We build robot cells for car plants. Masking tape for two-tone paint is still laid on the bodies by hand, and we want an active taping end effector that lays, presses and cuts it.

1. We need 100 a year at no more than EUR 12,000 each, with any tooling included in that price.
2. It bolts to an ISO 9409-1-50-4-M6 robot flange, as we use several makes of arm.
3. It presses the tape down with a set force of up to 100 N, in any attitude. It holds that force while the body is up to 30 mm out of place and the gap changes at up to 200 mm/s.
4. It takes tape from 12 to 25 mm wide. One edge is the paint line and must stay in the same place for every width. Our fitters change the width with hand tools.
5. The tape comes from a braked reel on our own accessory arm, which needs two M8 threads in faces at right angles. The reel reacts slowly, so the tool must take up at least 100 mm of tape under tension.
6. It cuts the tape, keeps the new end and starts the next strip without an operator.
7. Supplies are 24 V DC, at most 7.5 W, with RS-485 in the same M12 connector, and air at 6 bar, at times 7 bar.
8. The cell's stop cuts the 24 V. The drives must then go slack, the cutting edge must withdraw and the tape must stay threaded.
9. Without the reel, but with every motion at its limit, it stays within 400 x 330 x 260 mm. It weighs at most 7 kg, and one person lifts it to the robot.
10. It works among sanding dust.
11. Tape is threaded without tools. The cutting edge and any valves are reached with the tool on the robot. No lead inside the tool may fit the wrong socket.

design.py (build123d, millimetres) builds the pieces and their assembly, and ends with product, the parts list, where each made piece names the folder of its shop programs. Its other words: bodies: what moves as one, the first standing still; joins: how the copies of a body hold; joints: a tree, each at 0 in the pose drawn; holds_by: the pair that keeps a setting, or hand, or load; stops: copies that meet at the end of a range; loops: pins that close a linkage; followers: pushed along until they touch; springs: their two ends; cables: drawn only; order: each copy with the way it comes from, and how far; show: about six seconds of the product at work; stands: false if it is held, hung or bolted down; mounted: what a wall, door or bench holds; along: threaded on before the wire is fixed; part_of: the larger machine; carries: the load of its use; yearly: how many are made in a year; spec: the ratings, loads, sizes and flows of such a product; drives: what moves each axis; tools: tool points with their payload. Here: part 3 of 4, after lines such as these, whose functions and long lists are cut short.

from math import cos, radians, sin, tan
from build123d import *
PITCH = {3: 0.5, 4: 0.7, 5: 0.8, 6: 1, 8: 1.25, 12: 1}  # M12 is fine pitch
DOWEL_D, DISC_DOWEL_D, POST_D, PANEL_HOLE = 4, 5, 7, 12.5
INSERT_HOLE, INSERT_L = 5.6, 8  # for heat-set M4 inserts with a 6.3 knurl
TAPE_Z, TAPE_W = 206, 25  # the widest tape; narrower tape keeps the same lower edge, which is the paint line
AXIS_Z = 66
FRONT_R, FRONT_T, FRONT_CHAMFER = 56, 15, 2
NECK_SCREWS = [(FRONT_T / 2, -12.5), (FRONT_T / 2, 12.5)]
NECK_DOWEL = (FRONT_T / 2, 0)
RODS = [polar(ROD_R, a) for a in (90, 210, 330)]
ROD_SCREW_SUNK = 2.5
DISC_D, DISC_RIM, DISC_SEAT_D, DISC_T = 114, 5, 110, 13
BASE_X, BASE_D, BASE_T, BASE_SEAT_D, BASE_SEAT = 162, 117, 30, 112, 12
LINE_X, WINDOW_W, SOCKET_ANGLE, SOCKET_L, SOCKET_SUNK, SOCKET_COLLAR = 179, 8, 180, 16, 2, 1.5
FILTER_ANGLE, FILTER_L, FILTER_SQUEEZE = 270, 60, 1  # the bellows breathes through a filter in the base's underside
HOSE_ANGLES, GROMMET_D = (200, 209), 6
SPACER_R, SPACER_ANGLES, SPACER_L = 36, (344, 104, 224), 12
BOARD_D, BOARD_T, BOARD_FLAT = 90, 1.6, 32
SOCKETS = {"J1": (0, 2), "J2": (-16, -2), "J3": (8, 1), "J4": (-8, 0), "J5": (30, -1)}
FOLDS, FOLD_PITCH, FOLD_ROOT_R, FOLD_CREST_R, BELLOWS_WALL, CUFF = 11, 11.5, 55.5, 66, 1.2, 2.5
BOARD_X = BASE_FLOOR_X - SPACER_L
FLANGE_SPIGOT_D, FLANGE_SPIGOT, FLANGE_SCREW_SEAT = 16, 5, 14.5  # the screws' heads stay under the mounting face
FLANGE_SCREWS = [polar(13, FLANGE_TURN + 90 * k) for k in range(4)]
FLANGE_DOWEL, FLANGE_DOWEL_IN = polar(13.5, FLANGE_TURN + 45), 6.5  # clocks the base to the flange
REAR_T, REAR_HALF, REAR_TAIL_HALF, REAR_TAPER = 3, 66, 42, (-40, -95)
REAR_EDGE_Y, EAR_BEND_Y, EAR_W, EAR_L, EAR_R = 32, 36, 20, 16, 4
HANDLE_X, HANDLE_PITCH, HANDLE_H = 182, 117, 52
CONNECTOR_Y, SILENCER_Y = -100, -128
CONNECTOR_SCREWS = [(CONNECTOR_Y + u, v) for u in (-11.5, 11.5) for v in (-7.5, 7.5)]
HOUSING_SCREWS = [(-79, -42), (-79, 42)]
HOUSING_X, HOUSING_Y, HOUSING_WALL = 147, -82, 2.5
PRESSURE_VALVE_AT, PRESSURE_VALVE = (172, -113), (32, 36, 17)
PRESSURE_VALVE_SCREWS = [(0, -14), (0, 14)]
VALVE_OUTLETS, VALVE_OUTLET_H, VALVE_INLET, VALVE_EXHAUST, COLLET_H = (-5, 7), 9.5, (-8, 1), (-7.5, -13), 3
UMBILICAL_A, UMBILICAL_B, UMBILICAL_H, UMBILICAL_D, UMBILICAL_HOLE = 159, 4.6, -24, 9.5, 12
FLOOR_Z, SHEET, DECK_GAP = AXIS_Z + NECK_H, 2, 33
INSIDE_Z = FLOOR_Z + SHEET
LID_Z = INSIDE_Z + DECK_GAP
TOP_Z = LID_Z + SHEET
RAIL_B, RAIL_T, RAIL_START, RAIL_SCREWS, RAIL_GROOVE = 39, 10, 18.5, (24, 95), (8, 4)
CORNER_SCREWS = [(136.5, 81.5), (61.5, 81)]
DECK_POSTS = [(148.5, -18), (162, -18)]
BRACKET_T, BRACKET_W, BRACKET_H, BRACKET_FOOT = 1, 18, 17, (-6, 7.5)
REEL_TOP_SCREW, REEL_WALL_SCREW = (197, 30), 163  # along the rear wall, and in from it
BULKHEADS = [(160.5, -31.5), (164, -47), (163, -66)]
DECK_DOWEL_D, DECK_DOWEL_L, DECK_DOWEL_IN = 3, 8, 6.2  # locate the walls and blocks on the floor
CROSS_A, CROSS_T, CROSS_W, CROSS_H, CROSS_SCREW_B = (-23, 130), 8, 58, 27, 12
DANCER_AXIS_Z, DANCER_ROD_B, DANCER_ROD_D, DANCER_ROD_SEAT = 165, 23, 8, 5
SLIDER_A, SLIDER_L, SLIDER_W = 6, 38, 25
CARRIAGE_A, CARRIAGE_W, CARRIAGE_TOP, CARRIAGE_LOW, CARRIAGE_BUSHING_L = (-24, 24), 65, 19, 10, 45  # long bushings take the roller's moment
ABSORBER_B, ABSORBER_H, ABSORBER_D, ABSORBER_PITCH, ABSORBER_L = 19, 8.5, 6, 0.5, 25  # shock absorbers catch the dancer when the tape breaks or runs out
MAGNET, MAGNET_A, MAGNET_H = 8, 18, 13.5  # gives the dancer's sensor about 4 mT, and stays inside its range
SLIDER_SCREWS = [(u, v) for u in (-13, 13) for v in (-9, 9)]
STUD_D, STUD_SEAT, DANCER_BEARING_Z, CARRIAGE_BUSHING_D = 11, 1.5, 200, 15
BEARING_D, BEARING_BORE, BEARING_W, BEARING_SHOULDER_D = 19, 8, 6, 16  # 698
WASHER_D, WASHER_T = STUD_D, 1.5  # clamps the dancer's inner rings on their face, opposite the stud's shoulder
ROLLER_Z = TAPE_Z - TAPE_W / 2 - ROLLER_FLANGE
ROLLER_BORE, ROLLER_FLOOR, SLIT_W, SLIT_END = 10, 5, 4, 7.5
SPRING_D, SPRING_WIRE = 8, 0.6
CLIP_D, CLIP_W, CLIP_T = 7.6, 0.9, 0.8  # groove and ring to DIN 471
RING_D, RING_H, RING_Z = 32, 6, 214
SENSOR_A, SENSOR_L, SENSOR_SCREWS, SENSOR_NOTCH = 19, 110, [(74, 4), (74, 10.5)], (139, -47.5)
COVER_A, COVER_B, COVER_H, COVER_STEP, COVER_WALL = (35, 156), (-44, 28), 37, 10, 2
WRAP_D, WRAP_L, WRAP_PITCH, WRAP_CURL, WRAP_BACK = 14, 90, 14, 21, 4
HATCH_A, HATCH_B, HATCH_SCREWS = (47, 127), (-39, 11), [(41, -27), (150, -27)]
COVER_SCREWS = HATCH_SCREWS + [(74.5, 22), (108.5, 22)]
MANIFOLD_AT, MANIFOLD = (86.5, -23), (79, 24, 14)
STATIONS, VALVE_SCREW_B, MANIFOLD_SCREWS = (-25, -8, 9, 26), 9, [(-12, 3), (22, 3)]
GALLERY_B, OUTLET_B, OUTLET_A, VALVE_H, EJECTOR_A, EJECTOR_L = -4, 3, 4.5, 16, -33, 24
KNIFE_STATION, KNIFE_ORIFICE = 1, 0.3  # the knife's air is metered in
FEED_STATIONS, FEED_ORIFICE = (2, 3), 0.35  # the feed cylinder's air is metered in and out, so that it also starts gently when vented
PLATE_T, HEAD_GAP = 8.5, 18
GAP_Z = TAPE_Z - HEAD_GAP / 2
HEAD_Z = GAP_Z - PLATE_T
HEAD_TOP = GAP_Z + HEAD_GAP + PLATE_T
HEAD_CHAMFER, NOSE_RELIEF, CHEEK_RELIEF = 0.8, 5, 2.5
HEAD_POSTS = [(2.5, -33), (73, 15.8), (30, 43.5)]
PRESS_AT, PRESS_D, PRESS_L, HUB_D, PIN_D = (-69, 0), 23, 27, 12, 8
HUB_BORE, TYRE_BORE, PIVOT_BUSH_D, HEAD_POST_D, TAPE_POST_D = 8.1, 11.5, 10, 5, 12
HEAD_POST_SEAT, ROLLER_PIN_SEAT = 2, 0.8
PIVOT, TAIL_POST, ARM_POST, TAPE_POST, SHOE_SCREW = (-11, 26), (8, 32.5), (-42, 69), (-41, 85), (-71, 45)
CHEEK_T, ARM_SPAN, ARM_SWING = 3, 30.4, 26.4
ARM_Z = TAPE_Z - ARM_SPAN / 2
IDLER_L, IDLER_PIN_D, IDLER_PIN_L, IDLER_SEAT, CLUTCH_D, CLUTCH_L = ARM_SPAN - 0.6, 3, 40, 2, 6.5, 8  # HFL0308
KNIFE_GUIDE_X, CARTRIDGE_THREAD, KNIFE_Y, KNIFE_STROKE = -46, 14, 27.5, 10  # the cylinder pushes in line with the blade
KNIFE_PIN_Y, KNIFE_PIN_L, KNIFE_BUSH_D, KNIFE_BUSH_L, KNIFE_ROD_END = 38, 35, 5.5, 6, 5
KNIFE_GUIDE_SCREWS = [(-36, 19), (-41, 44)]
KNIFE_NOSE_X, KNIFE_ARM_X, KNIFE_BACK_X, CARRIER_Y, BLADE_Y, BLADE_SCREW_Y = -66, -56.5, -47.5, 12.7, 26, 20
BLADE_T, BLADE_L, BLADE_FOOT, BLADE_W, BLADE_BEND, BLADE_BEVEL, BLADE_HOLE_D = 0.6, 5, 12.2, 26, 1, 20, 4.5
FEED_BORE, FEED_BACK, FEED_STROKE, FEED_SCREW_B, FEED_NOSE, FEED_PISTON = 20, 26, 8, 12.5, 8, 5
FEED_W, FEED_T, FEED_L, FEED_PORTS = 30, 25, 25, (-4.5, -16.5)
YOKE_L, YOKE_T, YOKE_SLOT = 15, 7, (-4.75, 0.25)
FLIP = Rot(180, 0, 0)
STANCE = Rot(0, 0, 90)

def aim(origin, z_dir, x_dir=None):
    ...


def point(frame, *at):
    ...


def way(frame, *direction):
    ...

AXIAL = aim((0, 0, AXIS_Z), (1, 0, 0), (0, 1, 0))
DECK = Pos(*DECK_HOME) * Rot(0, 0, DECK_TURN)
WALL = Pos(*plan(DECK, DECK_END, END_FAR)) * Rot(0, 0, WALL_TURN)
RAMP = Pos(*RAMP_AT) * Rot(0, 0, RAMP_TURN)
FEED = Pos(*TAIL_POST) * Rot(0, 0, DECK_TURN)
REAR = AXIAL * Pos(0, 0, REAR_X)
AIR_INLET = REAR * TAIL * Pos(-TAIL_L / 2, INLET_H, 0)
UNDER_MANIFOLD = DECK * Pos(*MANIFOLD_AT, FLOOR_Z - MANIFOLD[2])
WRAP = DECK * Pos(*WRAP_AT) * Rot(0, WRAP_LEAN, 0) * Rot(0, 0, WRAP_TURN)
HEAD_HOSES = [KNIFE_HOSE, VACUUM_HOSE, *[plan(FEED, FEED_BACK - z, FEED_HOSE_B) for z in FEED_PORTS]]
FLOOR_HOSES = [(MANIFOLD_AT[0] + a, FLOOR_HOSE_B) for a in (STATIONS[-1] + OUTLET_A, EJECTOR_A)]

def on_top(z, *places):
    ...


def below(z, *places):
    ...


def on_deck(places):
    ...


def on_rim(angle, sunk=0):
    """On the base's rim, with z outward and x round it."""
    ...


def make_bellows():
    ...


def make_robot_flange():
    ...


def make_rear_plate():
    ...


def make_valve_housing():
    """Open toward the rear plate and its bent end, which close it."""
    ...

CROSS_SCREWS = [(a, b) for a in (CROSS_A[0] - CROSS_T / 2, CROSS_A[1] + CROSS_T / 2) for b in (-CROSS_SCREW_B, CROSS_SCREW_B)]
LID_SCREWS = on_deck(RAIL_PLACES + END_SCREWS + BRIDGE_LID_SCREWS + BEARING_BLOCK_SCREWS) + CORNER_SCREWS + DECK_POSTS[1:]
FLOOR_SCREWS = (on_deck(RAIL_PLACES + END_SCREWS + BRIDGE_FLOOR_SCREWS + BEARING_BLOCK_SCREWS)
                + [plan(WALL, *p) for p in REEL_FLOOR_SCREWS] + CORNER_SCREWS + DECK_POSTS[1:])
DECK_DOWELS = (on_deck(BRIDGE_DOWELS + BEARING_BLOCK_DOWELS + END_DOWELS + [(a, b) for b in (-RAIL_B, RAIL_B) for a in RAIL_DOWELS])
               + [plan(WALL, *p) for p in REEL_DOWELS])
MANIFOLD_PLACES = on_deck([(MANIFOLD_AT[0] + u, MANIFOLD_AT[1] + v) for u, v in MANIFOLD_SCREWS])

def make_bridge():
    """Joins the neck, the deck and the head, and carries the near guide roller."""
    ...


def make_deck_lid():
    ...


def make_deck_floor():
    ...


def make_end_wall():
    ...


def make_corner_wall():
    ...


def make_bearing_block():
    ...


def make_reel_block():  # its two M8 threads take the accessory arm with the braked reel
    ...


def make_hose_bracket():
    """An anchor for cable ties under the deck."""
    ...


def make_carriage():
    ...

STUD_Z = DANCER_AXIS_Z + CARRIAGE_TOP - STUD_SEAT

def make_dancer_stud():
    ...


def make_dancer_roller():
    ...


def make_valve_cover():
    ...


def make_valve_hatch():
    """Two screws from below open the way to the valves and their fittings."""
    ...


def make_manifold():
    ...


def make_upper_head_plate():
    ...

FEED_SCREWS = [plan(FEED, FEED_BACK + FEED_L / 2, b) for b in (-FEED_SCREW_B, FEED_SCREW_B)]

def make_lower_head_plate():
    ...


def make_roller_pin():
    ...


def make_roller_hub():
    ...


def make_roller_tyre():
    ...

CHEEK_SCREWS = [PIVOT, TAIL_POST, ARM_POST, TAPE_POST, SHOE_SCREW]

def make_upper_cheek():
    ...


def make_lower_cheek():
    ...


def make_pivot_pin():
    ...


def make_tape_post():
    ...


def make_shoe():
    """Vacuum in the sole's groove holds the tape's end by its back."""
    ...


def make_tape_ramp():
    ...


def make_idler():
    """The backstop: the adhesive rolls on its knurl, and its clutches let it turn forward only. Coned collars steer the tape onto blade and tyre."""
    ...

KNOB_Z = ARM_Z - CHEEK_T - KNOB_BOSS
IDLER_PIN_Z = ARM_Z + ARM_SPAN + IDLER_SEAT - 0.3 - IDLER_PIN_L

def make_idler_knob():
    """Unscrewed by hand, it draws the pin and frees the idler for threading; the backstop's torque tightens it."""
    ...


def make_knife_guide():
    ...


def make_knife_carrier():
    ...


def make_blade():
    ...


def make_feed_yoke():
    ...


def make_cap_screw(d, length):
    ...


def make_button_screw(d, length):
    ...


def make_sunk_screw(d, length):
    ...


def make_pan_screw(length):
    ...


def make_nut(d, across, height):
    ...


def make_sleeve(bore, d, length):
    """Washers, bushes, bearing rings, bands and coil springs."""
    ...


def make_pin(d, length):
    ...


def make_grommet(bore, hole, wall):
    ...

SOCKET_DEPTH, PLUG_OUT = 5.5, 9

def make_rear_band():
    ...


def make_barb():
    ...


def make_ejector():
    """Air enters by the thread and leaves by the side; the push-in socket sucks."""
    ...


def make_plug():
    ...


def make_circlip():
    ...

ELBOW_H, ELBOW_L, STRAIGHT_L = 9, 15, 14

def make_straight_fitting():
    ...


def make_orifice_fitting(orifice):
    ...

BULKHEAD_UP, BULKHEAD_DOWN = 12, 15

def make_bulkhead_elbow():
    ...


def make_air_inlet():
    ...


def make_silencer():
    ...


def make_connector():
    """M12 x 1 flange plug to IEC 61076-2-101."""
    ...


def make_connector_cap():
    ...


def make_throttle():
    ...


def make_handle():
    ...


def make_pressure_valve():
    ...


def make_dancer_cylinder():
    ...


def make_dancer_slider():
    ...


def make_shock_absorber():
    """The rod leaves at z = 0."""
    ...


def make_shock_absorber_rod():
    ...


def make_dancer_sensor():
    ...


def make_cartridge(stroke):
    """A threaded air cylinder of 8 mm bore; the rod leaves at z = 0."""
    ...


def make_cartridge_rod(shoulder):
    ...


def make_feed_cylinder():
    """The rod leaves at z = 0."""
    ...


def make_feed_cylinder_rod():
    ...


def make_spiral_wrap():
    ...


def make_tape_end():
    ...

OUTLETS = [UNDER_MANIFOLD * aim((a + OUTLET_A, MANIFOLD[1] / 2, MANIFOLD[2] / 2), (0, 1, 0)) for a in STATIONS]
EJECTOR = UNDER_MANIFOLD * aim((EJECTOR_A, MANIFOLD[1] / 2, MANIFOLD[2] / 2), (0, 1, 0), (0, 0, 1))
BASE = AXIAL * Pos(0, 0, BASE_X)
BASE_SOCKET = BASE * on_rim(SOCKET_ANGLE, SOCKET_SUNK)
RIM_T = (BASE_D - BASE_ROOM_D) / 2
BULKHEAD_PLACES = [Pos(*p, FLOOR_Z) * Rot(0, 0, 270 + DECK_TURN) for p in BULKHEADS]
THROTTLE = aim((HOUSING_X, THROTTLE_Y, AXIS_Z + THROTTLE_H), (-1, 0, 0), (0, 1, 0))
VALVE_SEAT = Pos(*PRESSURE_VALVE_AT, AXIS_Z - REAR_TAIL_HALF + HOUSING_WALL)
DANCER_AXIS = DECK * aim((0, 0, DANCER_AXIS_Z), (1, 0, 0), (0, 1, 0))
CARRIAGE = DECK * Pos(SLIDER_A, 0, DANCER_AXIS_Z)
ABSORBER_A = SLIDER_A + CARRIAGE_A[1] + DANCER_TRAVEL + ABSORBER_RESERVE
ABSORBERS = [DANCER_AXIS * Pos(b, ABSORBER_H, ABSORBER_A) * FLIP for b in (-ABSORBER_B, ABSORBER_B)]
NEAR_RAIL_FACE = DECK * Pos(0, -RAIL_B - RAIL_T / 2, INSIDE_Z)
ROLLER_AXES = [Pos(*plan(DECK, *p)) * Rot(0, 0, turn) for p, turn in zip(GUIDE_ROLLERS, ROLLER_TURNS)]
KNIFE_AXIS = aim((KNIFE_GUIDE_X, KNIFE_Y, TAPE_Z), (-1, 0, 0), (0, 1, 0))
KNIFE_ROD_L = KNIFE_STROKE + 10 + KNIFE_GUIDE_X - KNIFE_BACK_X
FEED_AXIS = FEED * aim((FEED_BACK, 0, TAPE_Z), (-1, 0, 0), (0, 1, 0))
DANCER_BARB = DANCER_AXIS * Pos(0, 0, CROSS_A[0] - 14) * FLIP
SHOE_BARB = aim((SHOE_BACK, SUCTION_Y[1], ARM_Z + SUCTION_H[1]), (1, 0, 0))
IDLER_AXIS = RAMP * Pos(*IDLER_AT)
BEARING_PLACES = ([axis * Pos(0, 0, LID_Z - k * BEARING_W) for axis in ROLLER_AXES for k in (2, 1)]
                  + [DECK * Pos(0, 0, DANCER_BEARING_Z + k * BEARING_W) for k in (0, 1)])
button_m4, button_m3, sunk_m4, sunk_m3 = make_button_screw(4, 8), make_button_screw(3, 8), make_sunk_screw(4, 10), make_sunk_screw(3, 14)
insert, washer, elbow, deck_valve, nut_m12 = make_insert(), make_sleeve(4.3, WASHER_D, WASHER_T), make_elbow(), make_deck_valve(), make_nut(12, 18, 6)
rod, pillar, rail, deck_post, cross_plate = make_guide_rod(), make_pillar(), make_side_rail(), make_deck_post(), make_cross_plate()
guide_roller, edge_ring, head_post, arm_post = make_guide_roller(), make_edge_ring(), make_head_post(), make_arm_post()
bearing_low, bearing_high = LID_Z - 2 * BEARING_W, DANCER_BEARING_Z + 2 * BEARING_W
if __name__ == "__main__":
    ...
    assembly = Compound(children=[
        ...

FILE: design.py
        *[AXIAL * p * make_sunk_screw(8, 35) for p in below(ROD_SCREW_SUNK, *RODS)],  # Rod screw
        AXIAL * make_bellows(),  # Bellows-1
        AXIAL * Pos(0, 0, FRONT_T + DISC_RIM) * make_sleeve(DISC_SEAT_D - 0.4, DISC_SEAT_D + 2 * CUFF, DISC_T - DISC_RIM),  # Bellows cuff-1
        AXIAL * Pos(0, 0, FRONT_T + DISC_RIM + 1) * make_sleeve(DISC_SEAT_D + 2 * CUFF - 0.4, DISC_SEAT_D + 2 * CUFF + 0.8, 5),  # Front band-1
        AXIAL * Pos(0, 0, BASE_X + 3) * make_rear_band(),  # Rear band-1

        REAR * make_rear_plate(),  # Rear plate-1
        REAR * Pos(0, 0, REAR_T) * make_robot_flange(),  # Robot flange-1
        *[REAR * p * make_cap_screw(5, 30) for p in on_top(REAR_T + FLANGE_SCREW_SEAT, *FLANGE_SCREWS)],  # Flange screw
        REAR * Pos(*FLANGE_DOWEL, -FLANGE_DOWEL_IN) * make_pin(DOWEL_D, REAR_T + 2 * FLANGE_DOWEL_IN),  # Flange dowel-1
        aim((HANDLE_X, EAR_BEND_Y + 2 * REAR_T, AXIS_Z), (0, 1, 0), (0, 0, 1)) * make_handle(),  # Handle-1
        *[aim((HANDLE_X, EAR_BEND_Y + REAR_T, AXIS_Z + s * HANDLE_PITCH / 2), (0, -1, 0)) * make_button_screw(6, 12) for s in (-1, 1)],  # Handle screw
        REAR * Pos(CONNECTOR_Y, 0, 0) * make_connector(),  # Supply connector-1
        REAR * Pos(CONNECTOR_Y, 0, 8) * make_connector_cap(),  # Connector cap-1
        *[REAR * p * button_m3 for p in on_top(REAR_T, *CONNECTOR_SCREWS)],  # Connector screw
        REAR * Pos(SILENCER_Y, 0, REAR_T) * Rot(0, 0, 30) * make_silencer(),  # Silencer-1
        REAR * Pos(SILENCER_Y, 0, -6) * Rot(0, 0, 30) * nut_m12,  # Panel nut-1
        AIR_INLET * make_air_inlet(),  # Air inlet-1
        AIR_INLET * Pos(0, 0, REAR_T) * nut_m12,  # Panel nut-2
        Pos(0, 0, AXIS_Z) * make_valve_housing(),  # Valve housing-1
        DECK * aim((UMBILICAL_A, UMBILICAL_B, AXIS_Z + UMBILICAL_H), (0, 1, 0)) * make_grommet(UMBILICAL_D, UMBILICAL_HOLE, HOUSING_WALL),  # Strain relief-1
        *[REAR * p * insert for p in on_top(0, *HOUSING_SCREWS)],  # Housing insert
        *[REAR * p * make_button_screw(4, 10) for p in on_top(REAR_T, *HOUSING_SCREWS)],  # Housing screw
        VALVE_SEAT * make_pressure_valve(),  # Pressure valve-1
        *[VALVE_SEAT * p * button_m3 for p in below(-HOUSING_WALL, *PRESSURE_VALVE_SCREWS)],  # Pressure valve screw
        THROTTLE * make_throttle(),  # Purge throttle-1
        THROTTLE * Pos(0, 0, -HOUSING_WALL) * FLIP * make_nut(8, 13, 4),  # Throttle nut-1

        Pos(0, 0, FLOOR_Z) * make_bridge(),  # Bridge-1
        *[Pos(*NECK_DOWEL, z) * make_pin(DOWEL_D, 12) for z in (FLOOR_Z - 6, HEAD_Z - 6.5)],  # Neck dowel
        *[p * make_cap_screw(5, 60) for p in on_top(GAP_Z, *NECK_SCREWS)],  # Neck screw
        Pos(0, 0, FLOOR_Z) * make_deck_floor(),  # Deck floor-1
        Pos(0, 0, LID_Z) * make_deck_lid(),  # Deck lid-1
        *[p * make_grommet(3.2, GROMMET_D, SHEET) for p in on_top(LID_Z, *HEAD_HOSES) + on_top(FLOOR_Z, *on_deck(FLOOR_HOSES))],  # Grommet
        *[p * make_pin(DECK_DOWEL_D, DECK_DOWEL_L) for p in below(INSIDE_Z + DECK_DOWEL_IN, *DECK_DOWELS)],  # Deck dowel
        *[DECK * p * rail for p in (Pos(0, -RAIL_B, INSIDE_Z), Pos(0, RAIL_B, LID_Z) * FLIP)],  # Side rail
        DECK * Pos(0, 0, INSIDE_Z) * make_end_wall(),  # End wall-1
        Pos(0, 0, INSIDE_Z) * make_corner_wall(),  # Corner wall-1
        *[p * insert for p in on_top(LID_Z, *CORNER_SCREWS) + below(INSIDE_Z, *CORNER_SCREWS)],  # Wall insert
        DECK * Pos(0, 0, INSIDE_Z) * make_bearing_block(),  # Bearing block-1
        WALL * Pos(0, 0, INSIDE_Z) * make_reel_block(),  # Reel block-1
        *[WALL * p * make_button_screw(8, 16) for p in (Pos(*REEL_TOP_SCREW, TOP_Z), aim((REEL_WALL_SCREW, 0, INSIDE_Z + DECK_GAP / 2), (0, -1, 0)))],  # Reel screw
        *[p * deck_post for p in on_top(INSIDE_Z, *DECK_POSTS)],  # Deck post
        *[p * button_m4 for p in on_top(TOP_Z, *LID_SCREWS)],  # Lid screw
        *[p * button_m4 for p in below(FLOOR_Z, *FLOOR_SCREWS)],  # Floor screw
        *[DECK * p * button_m4 for p in below(FLOOR_Z, *CROSS_SCREWS)],  # Cross plate screw
        *[p * make_pan_screw(10) for p in on_top(TOP_Z, DECK_POSTS[0]) + below(FLOOR_Z - BRACKET_T, DECK_POSTS[0])],  # Post screw
        Pos(*DECK_POSTS[0], FLOOR_Z) * FLIP * make_hose_bracket(),  # Hose bracket-1
        *[p * make_bulkhead_elbow() for p in BULKHEAD_PLACES],  # Bulkhead elbow
        *[Pos(*p, INSIDE_Z) * make_nut(8, 13, 4) for p in BULKHEADS],  # Bulkhead nut
        UNDER_MANIFOLD * make_manifold(),  # Manifold-1
        UNDER_MANIFOLD * aim((-MANIFOLD[0] / 2, GALLERY_B, MANIFOLD[2] / 2), (1, 0, 0)) * make_plug(),  # Manifold plug-1
        *[p * button_m4 for p in on_top(INSIDE_Z, *MANIFOLD_PLACES)],  # Manifold screw
        *[UNDER_MANIFOLD * Pos(a, 0, 0) * deck_valve for a in STATIONS[1:]],  # Solenoid valve
        UNDER_MANIFOLD * Pos(STATIONS[0], 0, 0) * deck_valve,  # Tension valve-1
        *[UNDER_MANIFOLD * Pos(a - 3, b, -VALVE_H) * FLIP * make_cap_screw(3, 20) for a in STATIONS for b in (-VALVE_SCREW_B, VALVE_SCREW_B)],  # Valve screw
        OUTLETS[0] * make_straight_fitting(),  # Straight fitting-1
        OUTLETS[KNIFE_STATION] * make_orifice_fitting(KNIFE_ORIFICE),  # Knife throttle-1
        *[OUTLETS[k] * make_orifice_fitting(FEED_ORIFICE) for k in FEED_STATIONS],  # Feed throttle
        EJECTOR * make_ejector(),  # Vacuum ejector-1
        DECK * Pos(0, 0, FLOOR_Z) * make_valve_cover(),  # Valve cover-1
        *[DECK * p * insert for p in on_top(FLOOR_Z, *COVER_SCREWS) + below(FLOOR_Z - COVER_H, *HATCH_SCREWS)],  # Cover insert
        *[DECK * p * button_m4 for p in on_top(INSIDE_Z, *COVER_SCREWS)],  # Cover screw
        DECK * Pos(0, 0, FLOOR_Z - COVER_H) * make_valve_hatch(),  # Valve hatch-1
        *[DECK * p * button_m4 for p in below(FLOOR_Z - COVER_H - COVER_WALL, *HATCH_SCREWS)],  # Hatch screw
        WRAP * make_spiral_wrap(),  # Spiral wrap-1

        *[DANCER_AXIS * p * cross_plate for p in (Pos(0, 0, CROSS_A[0]), Pos(0, 0, CROSS_A[1]) * Rot(0, 180, 0))],  # Cross plate
        *[DANCER_AXIS * Pos(b, 0, CROSS_A[0] - DANCER_ROD_SEAT) * make_pin(DANCER_ROD_D - 0.02, 162.8) for b in (-DANCER_ROD_B, DANCER_ROD_B)],  # Dancer shaft
        DANCER_AXIS * Pos(0, 0, CROSS_A[0]) * make_dancer_cylinder(),  # Dancer cylinder-1
        *[DANCER_AXIS * Pos(0, 0, a) * make_nut(10, 16, 5) for a in (CROSS_A[0] - CROSS_T - 5, CROSS_A[1] + CROSS_T)],  # Cylinder nut
        *[p * make_shock_absorber() for p in ABSORBERS],  # Shock absorber
        *[p * make_shock_absorber_rod() for p in ABSORBERS],  # Shock absorber rod
        *[p * Pos(0, 0, ABSORBER_A - CROSS_A[1] - CROSS_T) * FLIP * make_nut(ABSORBER_D, 10, 3) for p in ABSORBERS],  # Absorber nut
        *[p * make_barb() for p in (DANCER_BARB, SHOE_BARB)],  # Hose barb
        CARRIAGE * make_dancer_slider(),  # Dancer slider-1
        CARRIAGE * make_carriage(),  # Carriage-1
        *[CARRIAGE * aim((-CARRIAGE_BUSHING_L / 2, b, 0), (1, 0, 0)) * make_sleeve(DANCER_ROD_D + 0.02, CARRIAGE_BUSHING_D - 0.03, CARRIAGE_BUSHING_L) for b in (-DANCER_ROD_B, DANCER_ROD_B)],  # Carriage bushing
        *[CARRIAGE * p * make_sunk_screw(3, 12) for p in on_top(CARRIAGE_TOP, *SLIDER_SCREWS)],  # Carriage screw
        CARRIAGE * aim((MAGNET_A, -CARRIAGE_W / 2, MAGNET_H), (0, 1, 0)) * make_pin(MAGNET, MAGNET),  # Magnet-1
        NEAR_RAIL_FACE * make_dancer_sensor(),  # Dancer sensor-1
        *[NEAR_RAIL_FACE * aim((a, -6, z), (0, -1, 0)) * make_button_screw(3, 12) for a, z in SENSOR_SCREWS],  # Sensor screw
        DECK * Pos(0, 0, STUD_Z) * make_dancer_stud(),  # Dancer stud-1
        DECK * Pos(0, 0, DANCER_AXIS_Z + SLIDER_W / 2 + 0.2) * FLIP * make_sunk_screw(4, 12),  # Stud screw-1
        DECK * Pos(0, 0, ROLLER_Z) * make_dancer_roller(),  # Dancer roller-1
        *[p * make_sleeve(BEARING_BORE, 11.5, BEARING_W) for p in BEARING_PLACES],  # Bearing inner ring
        *[p * make_sleeve(12, BEARING_D, BEARING_W) for p in BEARING_PLACES],  # Bearing outer ring
        DECK * Pos(0, 0, bearing_high) * washer,  # Bearing washer-1

        DECK * Pos(0, 0, bearing_high + WASHER_T) * button_m4,  # Bearing screw-1
        *[axis * Pos(0, 0, bearing_low - CLIP_T) * make_circlip() for axis in ROLLER_AXES],  # Circlip
        *[axis * Pos(0, 0, ROLLER_Z) * guide_roller for axis in ROLLER_AXES],  # Guide roller
        *[axis * Pos(0, 0, RING_Z) * edge_ring for axis in ROLLER_AXES],  # Edge ring
        *[axis * Pos(0, 0, ROLLER_Z + ROLLER_FLOOR) * make_sleeve(SPRING_D - 2 * SPRING_WIRE, SPRING_D, RING_Z - ROLLER_Z - ROLLER_FLOOR) for axis in ROLLER_AXES],  # Ring spring
        *[axis * Pos(0, 0, RING_Z + RING_H) * make_button_screw(4, 35) for axis in ROLLER_AXES],  # Ring screw

        Pos(0, 0, GAP_Z) * make_lower_head_plate(),  # Lower head plate-1
        *[p * make_sleeve(3.2, GROMMET_D + 0.3, PLATE_T) for p in on_top(HEAD_Z, *HEAD_HOSES)],  # Hose bush
        Pos(0, 0, GAP_Z + HEAD_GAP) * make_upper_head_plate(),  # Upper head plate-1
        *[p * head_post for p in on_top(GAP_Z - HEAD_POST_SEAT, *HEAD_POSTS)],  # Head post
        *[p * sunk_m3 for p in on_top(HEAD_TOP, *HEAD_POSTS, *KNIFE_GUIDE_SCREWS)],  # Upper plate screw
        *[p * sunk_m3 for p in below(HEAD_Z, *HEAD_POSTS, *KNIFE_GUIDE_SCREWS, *FEED_SCREWS)],  # Lower plate screw
        Pos(*PRESS_AT, GAP_Z - NOSE_RELIEF - ROLLER_PIN_SEAT) * make_roller_pin(),  # Roller pin-1
        *[p * sunk_m4 for p in below(HEAD_Z, PRESS_AT) + on_top(HEAD_TOP, PRESS_AT)],  # Roller pin screw
        Pos(*PRESS_AT, TAPE_Z) * make_roller_hub(),  # Roller hub-1
        Pos(*PRESS_AT, TAPE_Z) * make_roller_tyre(),  # Roller tyre-1
        *[Pos(*PIVOT, z) * make_sleeve(PIN_D, PIVOT_BUSH_D, 6) for z in (ARM_Z + 0.1, ARM_Z + ARM_SPAN - 6.1)],  # Pivot bush
        Pos(*PIVOT, ARM_Z) * make_pivot_pin(),  # Pivot pin-1
        Pos(0, 0, ARM_Z) * make_lower_cheek(),  # Lower cheek-1
        Pos(0, 0, ARM_Z + ARM_SPAN) * make_upper_cheek(),  # Upper cheek-1
        *[p * arm_post for p in on_top(ARM_Z, TAIL_POST, ARM_POST)],  # Arm post
        Pos(*TAPE_POST, ARM_Z) * make_tape_post(),  # Tape post-1
        Pos(0, 0, ARM_Z) * make_shoe(),  # Shoe-1
        RAMP * Pos(0, 0, TAPE_Z) * make_tape_ramp(),  # Tape ramp-1
        IDLER_AXIS * Pos(0, 0, IDLER_PIN_Z) * make_pin(IDLER_PIN_D, IDLER_PIN_L),  # Idler pin-1
        IDLER_AXIS * Pos(0, 0, KNOB_Z) * make_idler_knob(),  # Idler knob-1
        IDLER_AXIS * Pos(0, 0, TAPE_Z) * make_idler(),  # Idler-1
        *[IDLER_AXIS * Pos(0, 0, TAPE_Z + z) * make_sleeve(IDLER_PIN_D + 0.03, CLUTCH_D, CLUTCH_L) for z in (-IDLER_L / 2, IDLER_L / 2 - CLUTCH_L)],  # Idler clutch
        *[p * sunk_m4 for p in below(ARM_Z - CHEEK_T, *CHEEK_SCREWS) + on_top(ARM_Z + ARM_SPAN + CHEEK_T, *CHEEK_SCREWS)],  # Cheek screw
        Pos(0, 0, TAPE_Z) * make_tape_end(),  # Tape end-1
        FEED_AXIS * make_feed_cylinder(),  # Feed cylinder-1
        FEED_AXIS * make_feed_cylinder_rod(),  # Feed cylinder rod-1
        FEED * Pos(0, 0, TAPE_Z) * make_feed_yoke(),  # Feed yoke-1
        FEED * aim((YOKE_L, 0, TAPE_Z), (1, 0, 0)) * make_nut(5, 8, 2.5),  # Yoke nut-1
        Pos(0, 0, GAP_Z) * make_knife_guide(),  # Knife guide-1
        KNIFE_AXIS * make_cartridge(KNIFE_STROKE),  # Knife cylinder-1
        KNIFE_AXIS * Pos(0, 0, -10 - KNIFE_STROKE) * make_cartridge_rod(KNIFE_ROD_L),  # Knife cylinder rod-1
        Pos(0, 0, TAPE_Z) * make_knife_carrier(),  # Knife carrier-1
        aim((KNIFE_ARM_X, KNIFE_PIN_Y, TAPE_Z), (1, 0, 0)) * make_pin(DOWEL_D, KNIFE_PIN_L),  # Carrier pin-1
        *[aim((KNIFE_GUIDE_X + x, KNIFE_PIN_Y, TAPE_Z), (1, 0, 0)) * make_sleeve(DOWEL_D + 0.04, KNIFE_BUSH_D, KNIFE_BUSH_L) for x in (0, CARTRIDGE_THREAD - KNIFE_BUSH_L)],  # Knife bush
        aim((KNIFE_NOSE_X, BLADE_Y, TAPE_Z), (0, -1, 0), (-1, 0, 0)) * make_blade(),  # Blade-1
        aim((KNIFE_NOSE_X - BLADE_T, BLADE_SCREW_Y, TAPE_Z), (-1, 0, 0)) * make_pan_screw(6),  # Blade screw-1
    ])
    assembly.location = STANCE


# ---------------------------------------------------------------- product
GREEN, BLACK, POWDER = "#a3ad32 anodised aluminium", "#1e1f22 anodised aluminium", "#1c1d20 paint"
ALUMINIUM, STAINLESS = "aluminium 6061-T6", "stainless steel 303"
ALONG, ACROSS = way(DECK, 1, 0, 0), way(DECK, 0, 1, 0)
ABOVE, BENEATH, AHEAD, BEHIND = (0, 0, 1), (0, 0, -1), (-1, 0, 0), (1, 0, 0)


def placed(at):
    return point(STANCE, *at)


def against(direction):
    return tuple(-v for v in direction)


def made(material, finish, *names, **more):
    return {name: {"folder": name.lower().replace(" ", "_"), "material": material, "finish": finish, **more} for name in names}


def standard(code, *names, finish="zinc steel"):
    return {name: {"bought": code, "finish": finish} for name in names}


def patched(code, *names):
    """Screws that clamp less than their diameter are bought with a polyamide patch on the thread, which locks again after service"""
    return standard(f"{code} with thread lock patch DIN 267-28", *names)


def unit(name, material, finish, grams, *threads):
    return {"bought": name, "material": material, "finish": finish, "grams": grams, "threads": list(threads)}


def thread(male, d, start, end, at=(0, 0), pitch=None):
    return {"male": male, "d": d, "pitch": pitch or PITCH[d], "from": [*at, start], "to": [*at, end]}


def each(name, count, first=1):
    return [f"{name}-{k}" for k in range(first, first + count)]


def put(copies, side=None, travel=30, **more):
    step = {"put": [copies] if isinstance(copies, str) else copies, **more}
    return {**step, "from": placed(side), "travel": travel} if side else step


def group(name, *steps):
    return {"group": name, "steps": list(steps)}


def screwed(copies, screws):
    """Each is held in place until its own screw, from below, has centred it."""
    return [step for copy, screw in zip(copies, screws) for step in (put(copy, ABOVE, 40), put(screw, BENEATH))]


def copies_in(*steps):
    return [c for step in steps for c in (copies_in(*step["steps"]) if "group" in step else step["put"]) if c[0] != "@"]


def joint(name, kind, on, moves, at, axis, *ends):
    return {"name": name, "type": kind, "on": on, "moves": moves, "at": placed(at), "axis": placed(axis), **({"range": ends} if ends else {})}


def bearing(k):
    return [f"Bearing inner ring-{k}", f"Bearing outer ring-{k}"]


def air(bar, elbow_place, end):
    return {"of": "air", "bar": bar, "in": placed(point(elbow_place, ELBOW_L - 4, 0, ELBOW_H)), "out": placed(end), "bore": 1}


BELLOWS = "round rubber bellows 110 x 128, 11 folds, with cuffs"
STROKE_SENSOR = "linear potentiometer 50 mm 5 kOhm, M8 nose"
DANCER_CYLINDER = "magnetically coupled rodless air cylinder, bore 10, stroke 95"
SHOCK_ABSORBER = "miniature hydraulic shock absorber M6x0.5, stroke 5, 1.5 J, to 4 m/s, spring return"
KNIFE_CYLINDER = "cartridge air cylinder M12x1, bore 8, stroke 10, spring return, with a swivel barb for hose 3 x 2"
FEED_CYLINDER = "double-acting block air cylinder, bore 20, stroke 8, with two barbs for hose 3 x 2"

PIECES = {
    **made(ALUMINIUM, GREEN, "Base", "Tool disc", "Front plate", "Robot flange", "Bridge", "Lower head plate", "Upper head plate"),
    **made(ALUMINIUM, BLACK, "Side rail", "End wall", "Knife guide", "Knife carrier", "Head post"),
    **made(ALUMINIUM, "#3b393d anodised aluminium", "Lower cheek", "Upper cheek"),
    **made(ALUMINIUM, "aluminium", "Guide block", "Bushing tube", "Bushing spacer", "Pillar", "Cylinder barrel", "Piston",
           "Bearing block", "Reel block", "Deck post", "Manifold", "Cross plate", "Carriage", "Tape ramp"),
    **made(ALUMINIUM, "#c9ad85 paint", "Shoe", "Tape post"),
    **made(STAINLESS, "stainless steel", "Piston rod", "Guide roller", "Dancer roller", "Dancer stud", "Roller pin", "Pivot pin", "Idler", "Idler knob", "Arm post"),
    **made("aluminium 5052-H32", POWDER, "Rear plate", "Deck floor", "Deck lid"),
    **made("stainless steel 304", "stainless steel", "Hose bracket"),
    **made("stainless steel 420", "stainless steel", "Blade"),
    **made("stainless steel 304", "stainless steel", "Ring spring"),
    **made("bearing steel 100Cr6", "steel", "Guide rod"),
    **made("phosphor bronze", "bronze", "Rod gland"),
    **made("alloy steel 42CrMo4", "blackened steel", "Rod cup"),
    **made("brass C360", "brass", "Feed yoke"),
    **made("acetal (POM)", "#e6dfc4 plastic", "Roller hub"),
    **made("FR4", "green plastic", "Control board"),
    **made("TPU", "#d6c68e plastic", "Roller tyre"),
    **made("PA12", "#1b1b1d plastic", "Valve housing", "Valve cover", "Valve hatch", "Corner wall", "Edge ring"),
    **standard("ISO10642 M8x35", "Rod screw"),
    **standard("ISO10642 M6x20", "Piston rod screw"),
    **standard("ISO10642 M6x16", "Base screw"),
    **standard("ISO10642 M4x12", "Stud screw"),
    **standard("ISO10642 M4x10", "Cheek screw", "Roller pin screw"),
    **standard("ISO10642 M3x14", "Spacer screw", "Upper plate screw", "Lower plate screw"),
    **standard("ISO10642 M3x12", "Carriage screw"),
    **standard("ISO4762 M5x60", "Neck screw", finish="blackened steel"),
    **standard("ISO4762 M5x30", "Flange screw"),
    **standard("ISO4762 M5x25", "Block screw"),
    **standard("ISO4762 M3x25", "Barrel screw"),
    **standard("ISO4762 M3x20", "Valve screw"),
    **patched("ISO7380 M8x16", "Reel screw"),
    **patched("ISO7380 M6x12", "Handle screw", "Stop screw"),
    **standard("ISO7380 M4x35", "Ring screw", finish="blackened steel"),
    **patched("ISO7380 M4x10", "Housing screw"),
    **patched("ISO7380 M4x8", "Lid screw", "Floor screw", "Cross plate screw", "Manifold screw", "Cover screw", "Hatch screw", "Bearing screw"),
    **standard("ISO7380 M3x12", "Sensor screw"),
    **standard("ISO7380 M3x8", "Connector screw", "Pressure valve screw"),
    **standard("ISO7380 M3x6", "Board screw"),
    **patched("ISO7045 M4x10", "Post screw"),
    **patched("ISO7045 M4x6", "Blade screw"),
    **standard("ISO4035 M12x1", "Panel nut"),
    **standard("ISO4035 M10x1", "Cylinder nut"),
    **standard("ISO4035 M8x0.75", "Bulkhead nut", "Throttle nut"),
    **standard("ISO4035 M6x0.5", "Absorber nut"),
    **standard("ISO4035 M5", "Yoke nut"),
    **standard("ISO4032 M4", "Sensor nut"),
    **standard("ISO2338 5x12", "Disc dowel", finish="steel"),
    **standard("ISO2338 4x12", "Neck dowel", finish="steel"),
    **standard("ISO2338 4x16", "Flange dowel", finish="steel"),
    **standard("ISO2338 3x8", "Deck dowel", finish="steel"),
    **standard("BEARING 698", "Bearing inner ring", "Bearing outer ring", finish="steel"),
    **standard("ORING 21x2", "Gland seal", finish="black rubber"),
    **standard("MAGNET 8x8", "Magnet", finish="nickel"),
    **{name: unit("heat-set insert M4 x 8, knurl 6.3, for a 5.6 hole", "brass", "brass", 1, thread(False, 4, 0, -INSERT_L)) for name in ("Housing insert", "Wall insert", "Cover insert")},
    "Piston seal": unit("low-friction pneumatic lip seal 25 x 19 x 2.8, greased", "rubber NBR", "black rubber", 0.5),
    "Rod seal": unit("low-friction pneumatic lip seal 10 x 14 x 2.8, greased", "rubber NBR", "black rubber", 0.2),
    "Guide band": {**unit("split piston guide band 25 x 22 x 4", "PTFE", "#e4e2dc plastic", 1), "flexible": True},
    "Buffer": unit("polyurethane buffer ring 12 x 18 x 5, 90 Shore A", "TPU", "#d6c68e plastic", 0.9),
    "Stop washer": unit("large washer ISO 7093, 6.4 x 18 x 1.6", "steel", "zinc steel", 2.8),
    "Bearing washer": unit("shaft end washer 4.3 x 11 x 1.5, 200 HV", "steel", "zinc steel", 0.9),
    "Carrier pin": unit("hardened and ground pin ISO 8734, 4 x 35", "hardened shaft steel", "steel", 3.4),
    "Knife bush": unit("self-lubricating polymer plain bush 4 x 5.5 x 6", "PA6", "dark grey plastic", 0.1),
    "Idler pin": unit("hardened and ground shaft 3 h6 x 40", "hardened shaft steel", "steel", 2.2),
    "Idler clutch": unit("drawn cup roller clutch with bearing HFL0308, one way, 0.18 N m", "steel", "steel", 1.4),
    "Ball bushing": unit("linear ball bushing LM12UU", "steel", "steel", 42),
    "Carriage bushing": unit("long linear ball bushing LM8LUU", "steel", "steel", 31),
    "Dancer shaft": unit("hardened and ground linear shaft 8 g6 x 163", "hardened shaft steel", "steel", 64),
    "Grommet": unit("rubber grommet for a 6 mm hole in 2 mm sheet", "rubber EPDM", "black rubber", 0.3),
    "Strain relief": unit("gripping rubber grommet for a 12 mm hole in a 2.5 mm wall", "rubber EPDM", "black rubber", 0.6),
    "Hose bush": unit("rubber cable bush 3 x 6", "rubber EPDM", "black rubber", 0.2),
    "Base bush": unit("sealing rubber bush 4 x 6", "rubber EPDM", "black rubber", 0.2),
    "Breather filter": unit("open-cell filter foam, 9 mm", "foam", "black rubber", 0.2),
    "Base socket": unit("keyed and sealed panel socket, 20 poles, 24 V 3 A", "PBT-GF30", "black plastic", 4),
    "Base plug": unit("keyed cable plug, 20 poles, 24 V 3 A", "PBT-GF30", "black plastic", 4),
    "Hose barb": unit("barb fitting M3 for hose 3 x 2", "brass", "nickel", 0.6, thread(True, 3, 0, -3)),
    "Vacuum ejector": unit("screw-in vacuum ejector M5, nozzle 0.5, push-in 3 mm", ALUMINIUM, "black plastic", 6, thread(True, 5, 0, -4)),
    "Manifold plug": unit("blanking plug M5 with sealing coat", "brass", "nickel", 0.7, thread(True, 5, 0, 4)),
    "Circlip": {**unit("retaining ring DIN 471 8 x 0.8", "spring steel", "blackened steel", 0.2), "flexible": True},
    "Pivot bush": unit("polymer plain bush 8 x 10 x 6", "PA6", "dark grey plastic", 0.3),
    "Board spacer": unit("hexagon spacer M3 x 12, female", "brass", "nickel", 2, thread(False, 3, 0, SPACER_L)),
    "Bellows": unit(BELLOWS, "rubber NBR", "black rubber", 125),
    "Bellows cuff": unit(BELLOWS, "rubber NBR", "black rubber", 9),
    "Front band": {**unit("open band clamp 115 x 5", "stainless steel 304", "blackened steel", 9), "flexible": True},
    "Rear band": {**unit("open band clamp 117 x 7 with an ear lock", "stainless steel 304", "stainless steel", 13), "flexible": True},
    "Handle": unit("aluminium bow handle 117, M6", ALUMINIUM, POWDER, 130, *[thread(False, 6, 0, 12, (s * HANDLE_PITCH / 2, 0)) for s in (-1, 1)]),
    "Elbow fitting": unit("push-in swivel elbow M5, 4 mm", "brass", "nickel", 6, thread(True, 5, 0, -4)),
    "Straight fitting": unit("push-in fitting M5, 3 mm", "brass", "nickel", 4, thread(True, 5, 0, -4)),
    "Knife throttle": unit("push-in fitting M5, 3 mm, with a fixed 0.3 mm meter-in orifice and free return", "brass", "nickel", 4, thread(True, 5, 0, -4)),
    "Feed throttle": unit("push-in fitting M5, 3 mm, with a fixed 0.35 mm orifice that meters both ways", "brass", "nickel", 4, thread(True, 5, 0, -4)),
    "Bulkhead elbow": unit("push-in bulkhead elbow M8x0.75, 3 mm", "brass", "nickel", 12, thread(True, 8, 0, BULKHEAD_UP, pitch=0.75)),
    "Air inlet": unit("bulkhead air nipple M12x1 with push-in outlets of 4, 4 and 3 mm", "brass", "nickel", 32, thread(True, 12, 0, 11)),
    "Silencer": unit("bulkhead exhaust silencer M12x1", "acetal (POM)", "#26241f plastic", 12, thread(True, 12, 0, -18)),
    "Purge throttle": unit("bulkhead throttle M8x0.75, push-in 3 mm to 4 mm", ALUMINIUM, "#1f7fc4 plastic", 3, thread(True, 8, 0, -7, pitch=0.75)),
    "Supply connector": unit("M12 flange connector, 5 pins, 24 V 4 A", "zinc", "#4a4842 paint", 24, thread(True, 12, 6, 16),
                             *[thread(False, 3, 0, -5, (y - CONNECTOR_Y, z)) for y, z in CONNECTOR_SCREWS]),
    "Connector cap": unit("M12 dust cap", "PA6", "#2b2d33 plastic", 2, thread(False, 12, 0, 8)),
    "Pressure valve": unit("two-channel proportional pressure valve with pressure sensors and 4 mm push-in ports, 0 to 6 bar, 24 V 2 W", ALUMINIUM, "dark grey plastic", 70,
                           *[thread(False, 3, 0, 7, p) for p in PRESSURE_VALVE_SCREWS]),
    "Solenoid valve": unit("3/2 solenoid valve 15 mm with gasket and fixed leads, 24 V 1 W", "PBT-GF30", "black plastic", 25),
    "Tension valve": unit("proportional pressure valve 15 mm with gasket and fixed leads, 24 V 1 W", "PBT-GF30", "dark grey plastic", 28),
    "Stroke sensor": unit(STROKE_SENSOR, ALUMINIUM, "black plastic", 30, thread(True, 8, 0, -8)),
    "Stroke sensor rod": unit(STROKE_SENSOR, "stainless steel 304", "stainless steel", 9, thread(True, 4, 0, 1.5 - DISC_T)),
    "Dancer sensor": unit("magnetic position sensor, range 100 mm, 0 to 10 V, 24 V 0.5 W", "PA6", "#25262e plastic", 20),
    "Dancer cylinder": unit(DANCER_CYLINDER, "stainless steel 304", "stainless steel", 65, thread(True, 10, 0, -14, pitch=1), thread(False, 3, -14, -10),
                            thread(True, 10, CROSS_A[1] - CROSS_A[0], CROSS_A[1] - CROSS_A[0] + 14, pitch=1)),
    "Dancer slider": unit(DANCER_CYLINDER, ALUMINIUM, "aluminium", 45, *[thread(False, 3, SLIDER_W / 2, SLIDER_W / 2 - 7, p) for p in SLIDER_SCREWS]),
    "Shock absorber": unit(SHOCK_ABSORBER, "stainless steel 303", "stainless steel", 4, thread(True, ABSORBER_D, 0, 4 - ABSORBER_L, pitch=ABSORBER_PITCH)),
    "Shock absorber rod": unit(SHOCK_ABSORBER, "hardened shaft steel", "steel", 0.4),
    "Knife cylinder": unit(KNIFE_CYLINDER, "brass", "nickel", 16, thread(True, 12, 0, -CARTRIDGE_THREAD)),
    "Knife cylinder rod": unit(KNIFE_CYLINDER, "stainless steel 304", "stainless steel", 4, thread(True, 3, KNIFE_ROD_L, KNIFE_ROD_L + KNIFE_ROD_END)),
    "Feed cylinder": unit(FEED_CYLINDER, ALUMINIUM, BLACK, 40,
                          *[{"male": False, "d": 3, "pitch": PITCH[3], "from": [b, FEED_T / 2, -FEED_L / 2], "to": [b, FEED_T / 2 - 10, -FEED_L / 2]} for b in (-FEED_SCREW_B, FEED_SCREW_B)]),
    "Feed cylinder rod": unit(FEED_CYLINDER, "stainless steel 304", "stainless steel", 16, thread(True, 5, FEED_STROKE, FEED_BACK - YOKE_L + 6)),
    "Spiral wrap": {**unit("spiral cable wrap 12 mm", "HDPE", "black plastic", 6), "flexible": True},
    "Tape end": {**unit("masking tape 25 mm", "PVC", "#58c456 plastic", 0.2), "prop": True},
}

DOWELLED = {name: each("Deck dowel", 2, 2 * k + 1) for k, name in enumerate(["Bridge-1", "Bearing block-1", "End wall-1", "Side rail-1", "Side rail-2", "Reel block-1"])}
FLOOR_SCREW_NAMES = each("Floor screw", len(FLOOR_SCREWS))

HEAD_STEPS = [
    put("Lower head plate-1"),
    put(["Pivot bush-1"] + each("Hose bush", 4), BENEATH),
    group("knife unit",
          put("Knife guide-1"),
          put("Knife bush-1", AHEAD),
          put("Knife bush-2", BEHIND),
          put(["Knife cylinder-1", "Knife cylinder rod-1"], BEHIND),
          put("Knife carrier-1", AHEAD),  # spun onto the rod, which is drawn out and held by its flats, before the pin keys it
          put("Carrier pin-1", BEHIND, 50),
          put("Blade-1", AHEAD),
          put("Blade screw-1", AHEAD)),
    put("@knife unit", ABOVE),
    group("feed unit", put(["Feed cylinder-1", "Feed cylinder rod-1"]), put("Yoke nut-1", against(ALONG)), put("Feed yoke-1", against(ALONG))),
    put("@feed unit", ABOVE),
    put(each("Head post", 3) + ["Roller pin-1"], ABOVE),
    put(each("Lower plate screw", 7) + ["Roller pin screw-1"], BENEATH),
    put(each("Neck screw", 2), ABOVE, 70),
    group("pressure roller", put("Roller hub-1"), put("Roller tyre-1", ABOVE)),
    put("@pressure roller", ABOVE, 35),
    group("upper plate", put("Upper head plate-1"), put("Pivot bush-2", ABOVE)),
    put("@upper plate", ABOVE),
    put(each("Upper plate screw", 5) + ["Roller pin screw-2"], ABOVE),
    group("feed arm",
          put("Lower cheek-1"),
          put("Tape ramp-1", ABOVE),
          group("shoe", put("Shoe-1"), put("Hose barb-2", BEHIND)),
          *screwed(["Pivot pin-1", "Arm post-1", "Arm post-2", "Tape post-1", "@shoe"], each("Cheek screw", 5))),
    put("@feed arm", BENEATH, 50),
    put("Upper cheek-1", ABOVE),
    put(each("Cheek screw", 5, 6), ABOVE),
    group("idler", put("Idler-1"), put("Idler clutch-1", BENEATH), put("Idler clutch-2", ABOVE)),
    put("@idler", way(RAMP, 0, 1, 0)),
    group("idler pin", put("Idler knob-1"), put("Idler pin-1", ABOVE)),
    put("@idler pin", BENEATH, 50),
]

DECK_STEPS = [
    put("Deck floor-1"),
    put(each("Grommet", 2, 5), ABOVE),
    group("valve block",
          put("Manifold-1"),
          put("Manifold plug-1", against(ALONG)),
          put(["Straight fitting-1", "Knife throttle-1", *each("Feed throttle", 2), "Vacuum ejector-1"], ACROSS),
          put("Elbow fitting-4", ALONG),
          put(each("Solenoid valve", 3) + ["Tension valve-1"], BENEATH),
          put(each("Valve screw", 8), BENEATH)),
    put("@valve block", BENEATH),
    put(each("Manifold screw", 2), ABOVE),
    put(each("Bulkhead elbow", 3), BENEATH),
    put(each("Bulkhead nut", 3), ABOVE),
    group("corner wall", put("Corner wall-1"), put(each("Wall insert", 2), ABOVE), put(each("Wall insert", 2, 3), BENEATH)),
    put("@corner wall", ABOVE, 40),
    *[step for name, dowels in DOWELLED.items() for step in (group(f"{name} with dowels", put(name), put(dowels, BENEATH)), put(f"@{name} with dowels", ABOVE, 40))],
    put(FLOOR_SCREW_NAMES[:-1], BENEATH),
    put("Hose bracket-1", BENEATH),
    *screwed(each("Deck post", 2), ["Post screw-2", FLOOR_SCREW_NAMES[-1]]),
    group("valve cover", put("Valve cover-1"), put(each("Cover insert", 4), ABOVE), put(each("Cover insert", 2, 5), BENEATH)),
    put("@valve cover", BENEATH, 45),
    put(each("Cover screw", 4), ABOVE),
    put("Valve hatch-1", BENEATH),
    put(each("Hatch screw", 2), BENEATH),
    group("dancer",
          put(["Dancer cylinder-1", "Dancer slider-1"]),
          group("carriage", put("Carriage-1"), put(each("Carriage bushing", 2), ALONG, 55), put("Magnet-1", against(ACROSS)), put("Dancer stud-1", ABOVE), put("Stud screw-1", BENEATH)),
          put("@carriage", ABOVE, 40),
          put(each("Carriage screw", 4), ABOVE),
          put(each("Dancer shaft", 2), ALONG, 180),  # with the shafts in, the plates close on the cylinder's shoulders only with their seats inward
          put("Cross plate-1", against(ALONG)),
          put("Cross plate-2", ALONG),
          put("Cylinder nut-1", against(ALONG)),
          put("Cylinder nut-2", ALONG),
          *[put([f"Shock absorber-{k}", f"Shock absorber rod-{k}"], ALONG) for k in (1, 2)],  # set with a feeler gauge against the carriage at its far end
          put(each("Absorber nut", 2), ALONG),
          put("Hose barb-1", against(ALONG))),
    put("@dancer", ABOVE),
    put(each("Cross plate screw", 4), BENEATH, 50),
    put("Dancer sensor-1", against(ACROSS)),
    put(each("Sensor screw", 2), against(ACROSS)),
    *[put(bearing(k), ABOVE) for k in (1, 2, 3, 4)],
    group("lid", put("Deck lid-1"), put(each("Grommet", 4), ABOVE)),
    put("@lid", ABOVE, 40),
    put(each("Lid screw", len(LID_SCREWS)) + ["Post screw-1", "Reel screw-1"], ABOVE),
    put("Reel screw-2", way(WALL, 0, -1, 0)),
    put(each("Guide roller", 2), ABOVE),
    put(each("Circlip", 2), BENEATH),
    put(each("Ring spring", 2), ABOVE, 40),
    put(each("Edge ring", 2), ABOVE),
    put(each("Ring screw", 2), ABOVE, 45),
    group("dancer roller", put("Dancer roller-1"), put(bearing(5), ABOVE), put(bearing(6), ABOVE)),
    put("@dancer roller", ABOVE),
    put("Bearing washer-1", ABOVE),
    put("Bearing screw-1", ABOVE),
    put("Neck dowel-2", ABOVE),
]

# The contact flange is built open, so that spanners reach the flats of the guide rods (16 N m), the piston rod (5 N m) and the sensor's rod.
# The bellows stays folded forward until the base is on and J5 and both hoses are plugged; J1 to J4 are plugged on the base at the bench.
# To change the board: draw the base plug, take off flange, rear plate and rear band, and undo the three base screws.
ORDER = [
    put("Guide block-1"),
    *[step for k in (1, 2, 3) for step in (
        group(f"bushings {k}", put(f"Bushing tube-{k}"), *[put(c, AHEAD, 90) for c in (f"Ball bushing-{k}", f"Bushing spacer-{k}", f"Ball bushing-{k + 3}")]),
        put(f"@bushings {k}", BEHIND))],
    put(["Stroke sensor-1", "Stroke sensor rod-1"], BEHIND, 50),
    group("cylinder",
          put("Cylinder barrel-1"),
          put("Elbow fitting-1", (0, -1, 0)),
          put("Elbow fitting-2", BEHIND),
          group("piston", put("Piston-1"), put("Piston seal-1", AHEAD), put("Piston seal-2", BEHIND), put("Guide band-1", in_place="wound"), put("Piston rod-1", AHEAD)),
          put("@piston", AHEAD, 80),
          group("gland", put("Rod gland-1"), put("Gland seal-1", BEHIND), put("Rod seal-1", AHEAD)),
          put("@gland", AHEAD, 65)),
    put("@cylinder", BEHIND, 110),
    put(each("Barrel screw", 3), AHEAD, 50),
    put(each("Pillar", 3), BEHIND),
    put(each("Block screw", 3), AHEAD, 50),
    put(each("Guide rod", 3), AHEAD, 140),
    put(each("Buffer", 3), AHEAD),
    group("tool disc", put("Tool disc-1"), put(each("Rod cup", 3), BEHIND), put(each("Disc dowel", 3), AHEAD)),
    put("@tool disc", AHEAD),
    put(["Piston rod screw-1", "Sensor nut-1"], AHEAD),
    group("front plate", put("Front plate-1"), put(["Elbow fitting-3", "Neck dowel-1"], ABOVE)),
    put("@front plate", AHEAD),
    put(each("Rod screw", 3), AHEAD, 45),
    *[put(copies, BEHIND) for copies in (each("Buffer", 3, 4), each("Stop washer", 3), each("Stop screw", 3))],
    put(["Bellows-1", "Bellows cuff-1"], BEHIND, 180),
    put("Front band-1", in_place="wound"),
    group("base",
          put("Base-1"),
          put("Breather filter-1", way(BASE * on_rim(FILTER_ANGLE), 0, 0, 1)),
          put("Base socket-1", way(BASE_SOCKET, 0, 0, 1)),
          *[put(f"Base bush-{k}", way(BASE * on_rim(a), 0, 0, 1)) for k, a in enumerate(HOSE_ANGLES, 1)],
          put(each("Board spacer", 3), AHEAD),
          put(each("Spacer screw", 3), BEHIND),
          put("Control board-1", AHEAD),
          put(each("Board screw", 3), AHEAD)),
    put("@base", BEHIND, 40),
    put(each("Base screw", 3), BEHIND),
    put("Rear band-1", in_place="wound"),
    put("Base plug-1", way(BASE_SOCKET, 0, 0, 1), 15),
    group("rear plate",
          put("Rear plate-1"),
          put("Handle-1", (0, 1, 0)),
          put(each("Handle screw", 2), (0, -1, 0)),
          put("Silencer-1", BEHIND),
          put("Panel nut-1", AHEAD),
          put("Supply connector-1", AHEAD),
          put(each("Connector screw", 4), BEHIND),
          put("Connector cap-1", BEHIND),
          put("Air inlet-1", way(AIR_INLET, 0, 0, -1)),
          put("Panel nut-2", way(AIR_INLET, 0, 0, 1)),
          group("valve housing",
                put("Valve housing-1"),
                put(each("Housing insert", 2), BEHIND),
                put("Strain relief-1", against(ACROSS)),
                put("Purge throttle-1", AHEAD),
                put("Throttle nut-1", BEHIND, 50),
                put("Pressure valve-1", BEHIND, 45),
                put(each("Pressure valve screw", 2), BENEATH)),
          put("@valve housing", AHEAD, 50),
          put(each("Housing screw", 2), BEHIND)),
    put("@rear plate", BEHIND, 50),
    group("flange", put("Robot flange-1"), put("Flange dowel-1", AHEAD)),
    put("@flange", BEHIND),
    put(each("Flange screw", 4), BEHIND, 40),
    group("deck", *DECK_STEPS),
    put("@deck", ABOVE, 50),
    group("head", *HEAD_STEPS),
    put("@head", ABOVE, 70),
    put("Spiral wrap-1", in_place="wound"),
    put("Tape end-1", AHEAD),
]

MOVING = {
    "carriage": ["Dancer slider-1", "Carriage-1", "Magnet-1", "Dancer stud-1", "Stud screw-1", "Bearing washer-1", "Bearing screw-1",
                 *each("Carriage bushing", 2), *each("Carriage screw", 4), *each("Bearing inner ring", 2, 5)],
    "dancer roller": ["Dancer roller-1", *each("Bearing outer ring", 2, 5)],
    **{f"guide roller {k}": [f"{name}-{k}" for name in ("Guide roller", "Ring spring", "Circlip")]
       + each("Bearing inner ring", 2, 2 * k - 1) for k in (1, 2)},
    **{f"{name.lower()} {k}": [f"{name}-{k}"] for name in ("Edge ring", "Ring screw", "Shock absorber rod") for k in (1, 2)},
    "idler": ["Idler-1", *each("Idler clutch", 2)],
    "pressure roller": ["Roller hub-1", "Roller tyre-1"],
    "feed arm": ["Lower cheek-1", "Upper cheek-1", "Pivot pin-1", "Tape post-1", "Shoe-1", "Tape ramp-1", "Hose barb-2", "Idler knob-1", "Idler pin-1", "Tape end-1",
                 *each("Arm post", 2), *each("Cheek screw", 10)],
    "feed rod": ["Feed cylinder rod-1", "Feed yoke-1", "Yoke nut-1"],
    "knife": ["Knife cylinder rod-1", "Knife carrier-1", "Carrier pin-1", "Blade-1", "Blade screw-1"],
}
SLIDE = ["Piston-1", "Guide band-1", "Piston rod-1", "Piston rod screw-1", "Stroke sensor rod-1", "Sensor nut-1", "Tool disc-1", "Front plate-1", "Bellows cuff-1", "Front band-1",
         "Elbow fitting-3", "Neck dowel-1", "Spiral wrap-1", *each("Piston seal", 2), *each("Buffer", 6),
         *[c for name in ("Guide rod", "Rod cup", "Rod screw", "Stop washer", "Stop screw", "Disc dowel") for c in each(name, 3)],
         *[c for c in copies_in(*DECK_STEPS, *HEAD_STEPS) if not any(c in copies for copies in MOVING.values())]]


def line(d, finish, *corners):
    """A hose or lead along (body, point, hanging) corners: it sweeps through those that hang, and turns the others at three diameters."""
    points = [Vector(corner[1]) for corner in corners]
    legs = [(b - a).normalized() for a, b in zip(points, points[1:])]
    through = [[corners[0][0], placed(points[0]), placed(legs[0])]]
    for (body, _, hanging), p, before, after in zip(corners[1:], points[1:], legs, legs[1:]):
        reach = max(3.05 * d * tan(radians(before.get_angle(after)) / 2), 1)
        passes = [(p, (before + after).normalized())] if hanging else [(p - before * reach, before), (p + after * reach, after)]
        through += [[body, placed(at), placed(heading)] for at, heading in passes]
    return {"d": d, "finish": finish, "through": through + [[corners[-1][0], placed(points[-1]), placed(legs[-1])]]}


def fixed(*points, frame=Pos(), hanging=False):
    return [("base", point(frame, *p), hanging) for p in points]


def moving(*points, frame=Pos(), hanging=False):
    return [("slide", point(frame, *p), hanging) for p in points]


def on_arm(*points, frame=Pos()):
    return [("feed arm", point(frame, *p), False) for p in points]


def out_of_base(k):
    """A hose's way past the board's flat and out through its bush in the base."""
    return fixed((0, 0, -RIM_T - 6), (0, 0, 5), frame=BASE * on_rim(HOSE_ANGLES[k]))


def to_socket(name, x):
    """A short lead from the board, past its flat, to the back of the base's socket."""
    pole = POLES[name]
    return line(3, LEAD, *fixed((*SOCKETS[name], BOARD_X - BOARD_T - 6), (*SOCKETS[name], x), frame=AXIAL),
                *fixed((pole, x - LINE_X, -SOCKET_DEPTH - 9.5), (pole, 0, -SOCKET_DEPTH - 9.5), (pole, 0, -SOCKET_DEPTH), frame=BASE_SOCKET))


def from_plug(name):
    return fixed((POLES[name], 0, PLUG_OUT), (POLES[name], 0, PLUG_OUT + 6), frame=BASE_SOCKET)


def to_valve(k):
    x, face = VALVE_OUTLETS[k], PRESSURE_VALVE[1] / 2 + COLLET_H
    return fixed((x, face + 10, VALVE_OUTLET_H), (x, face, VALVE_OUTLET_H), frame=VALVE_SEAT)


def umbilical(u, v):
    """The slack loop from the valve housing and the run through the spiral wrap, for a line that lies (u, v) off its middle."""
    z = AXIS_Z + UMBILICAL_H + v
    return (fixed((UMBILICAL_A + u, 12, z), frame=DECK)
            + fixed((UMBILICAL_A + u, -2, z), (144 + u, -30 - u / 2, 46 + v), (122, -49 - u, 56 + v), (97 - u, -55 - u / 2, 74 + v), frame=DECK, hanging=True)
            + moving((2 * WRAP_CURL - 5 - u, v, 22 - u), (2 * WRAP_CURL - u, v, WRAP_BACK + 3), frame=WRAP, hanging=True)
            + moving((2 * WRAP_CURL - u, v, -WRAP_CURL * 0.41), (1.41 * WRAP_CURL, v, u - WRAP_CURL), (0.59 * WRAP_CURL, v, u - WRAP_CURL),
                     (u, v, -WRAP_CURL * 0.41), (u, v, WRAP_L + 5), frame=WRAP))


def into_deck(k):
    return line(3, THIN_HOSE, *moving((0, 0, STRAIGHT_L), (0, 0, STRAIGHT_L + 29), frame=OUTLETS[k]),
                *moving((ELBOW_L + 4, 0, -BULKHEAD_DOWN), (ELBOW_L, 0, -BULKHEAD_DOWN), frame=BULKHEAD_PLACES[k]))


def from_bulkhead(k):
    return moving((0, 0, BULKHEAD_UP), (0, 0, HOSE_Z - FLOOR_Z), frame=BULKHEAD_PLACES[k])
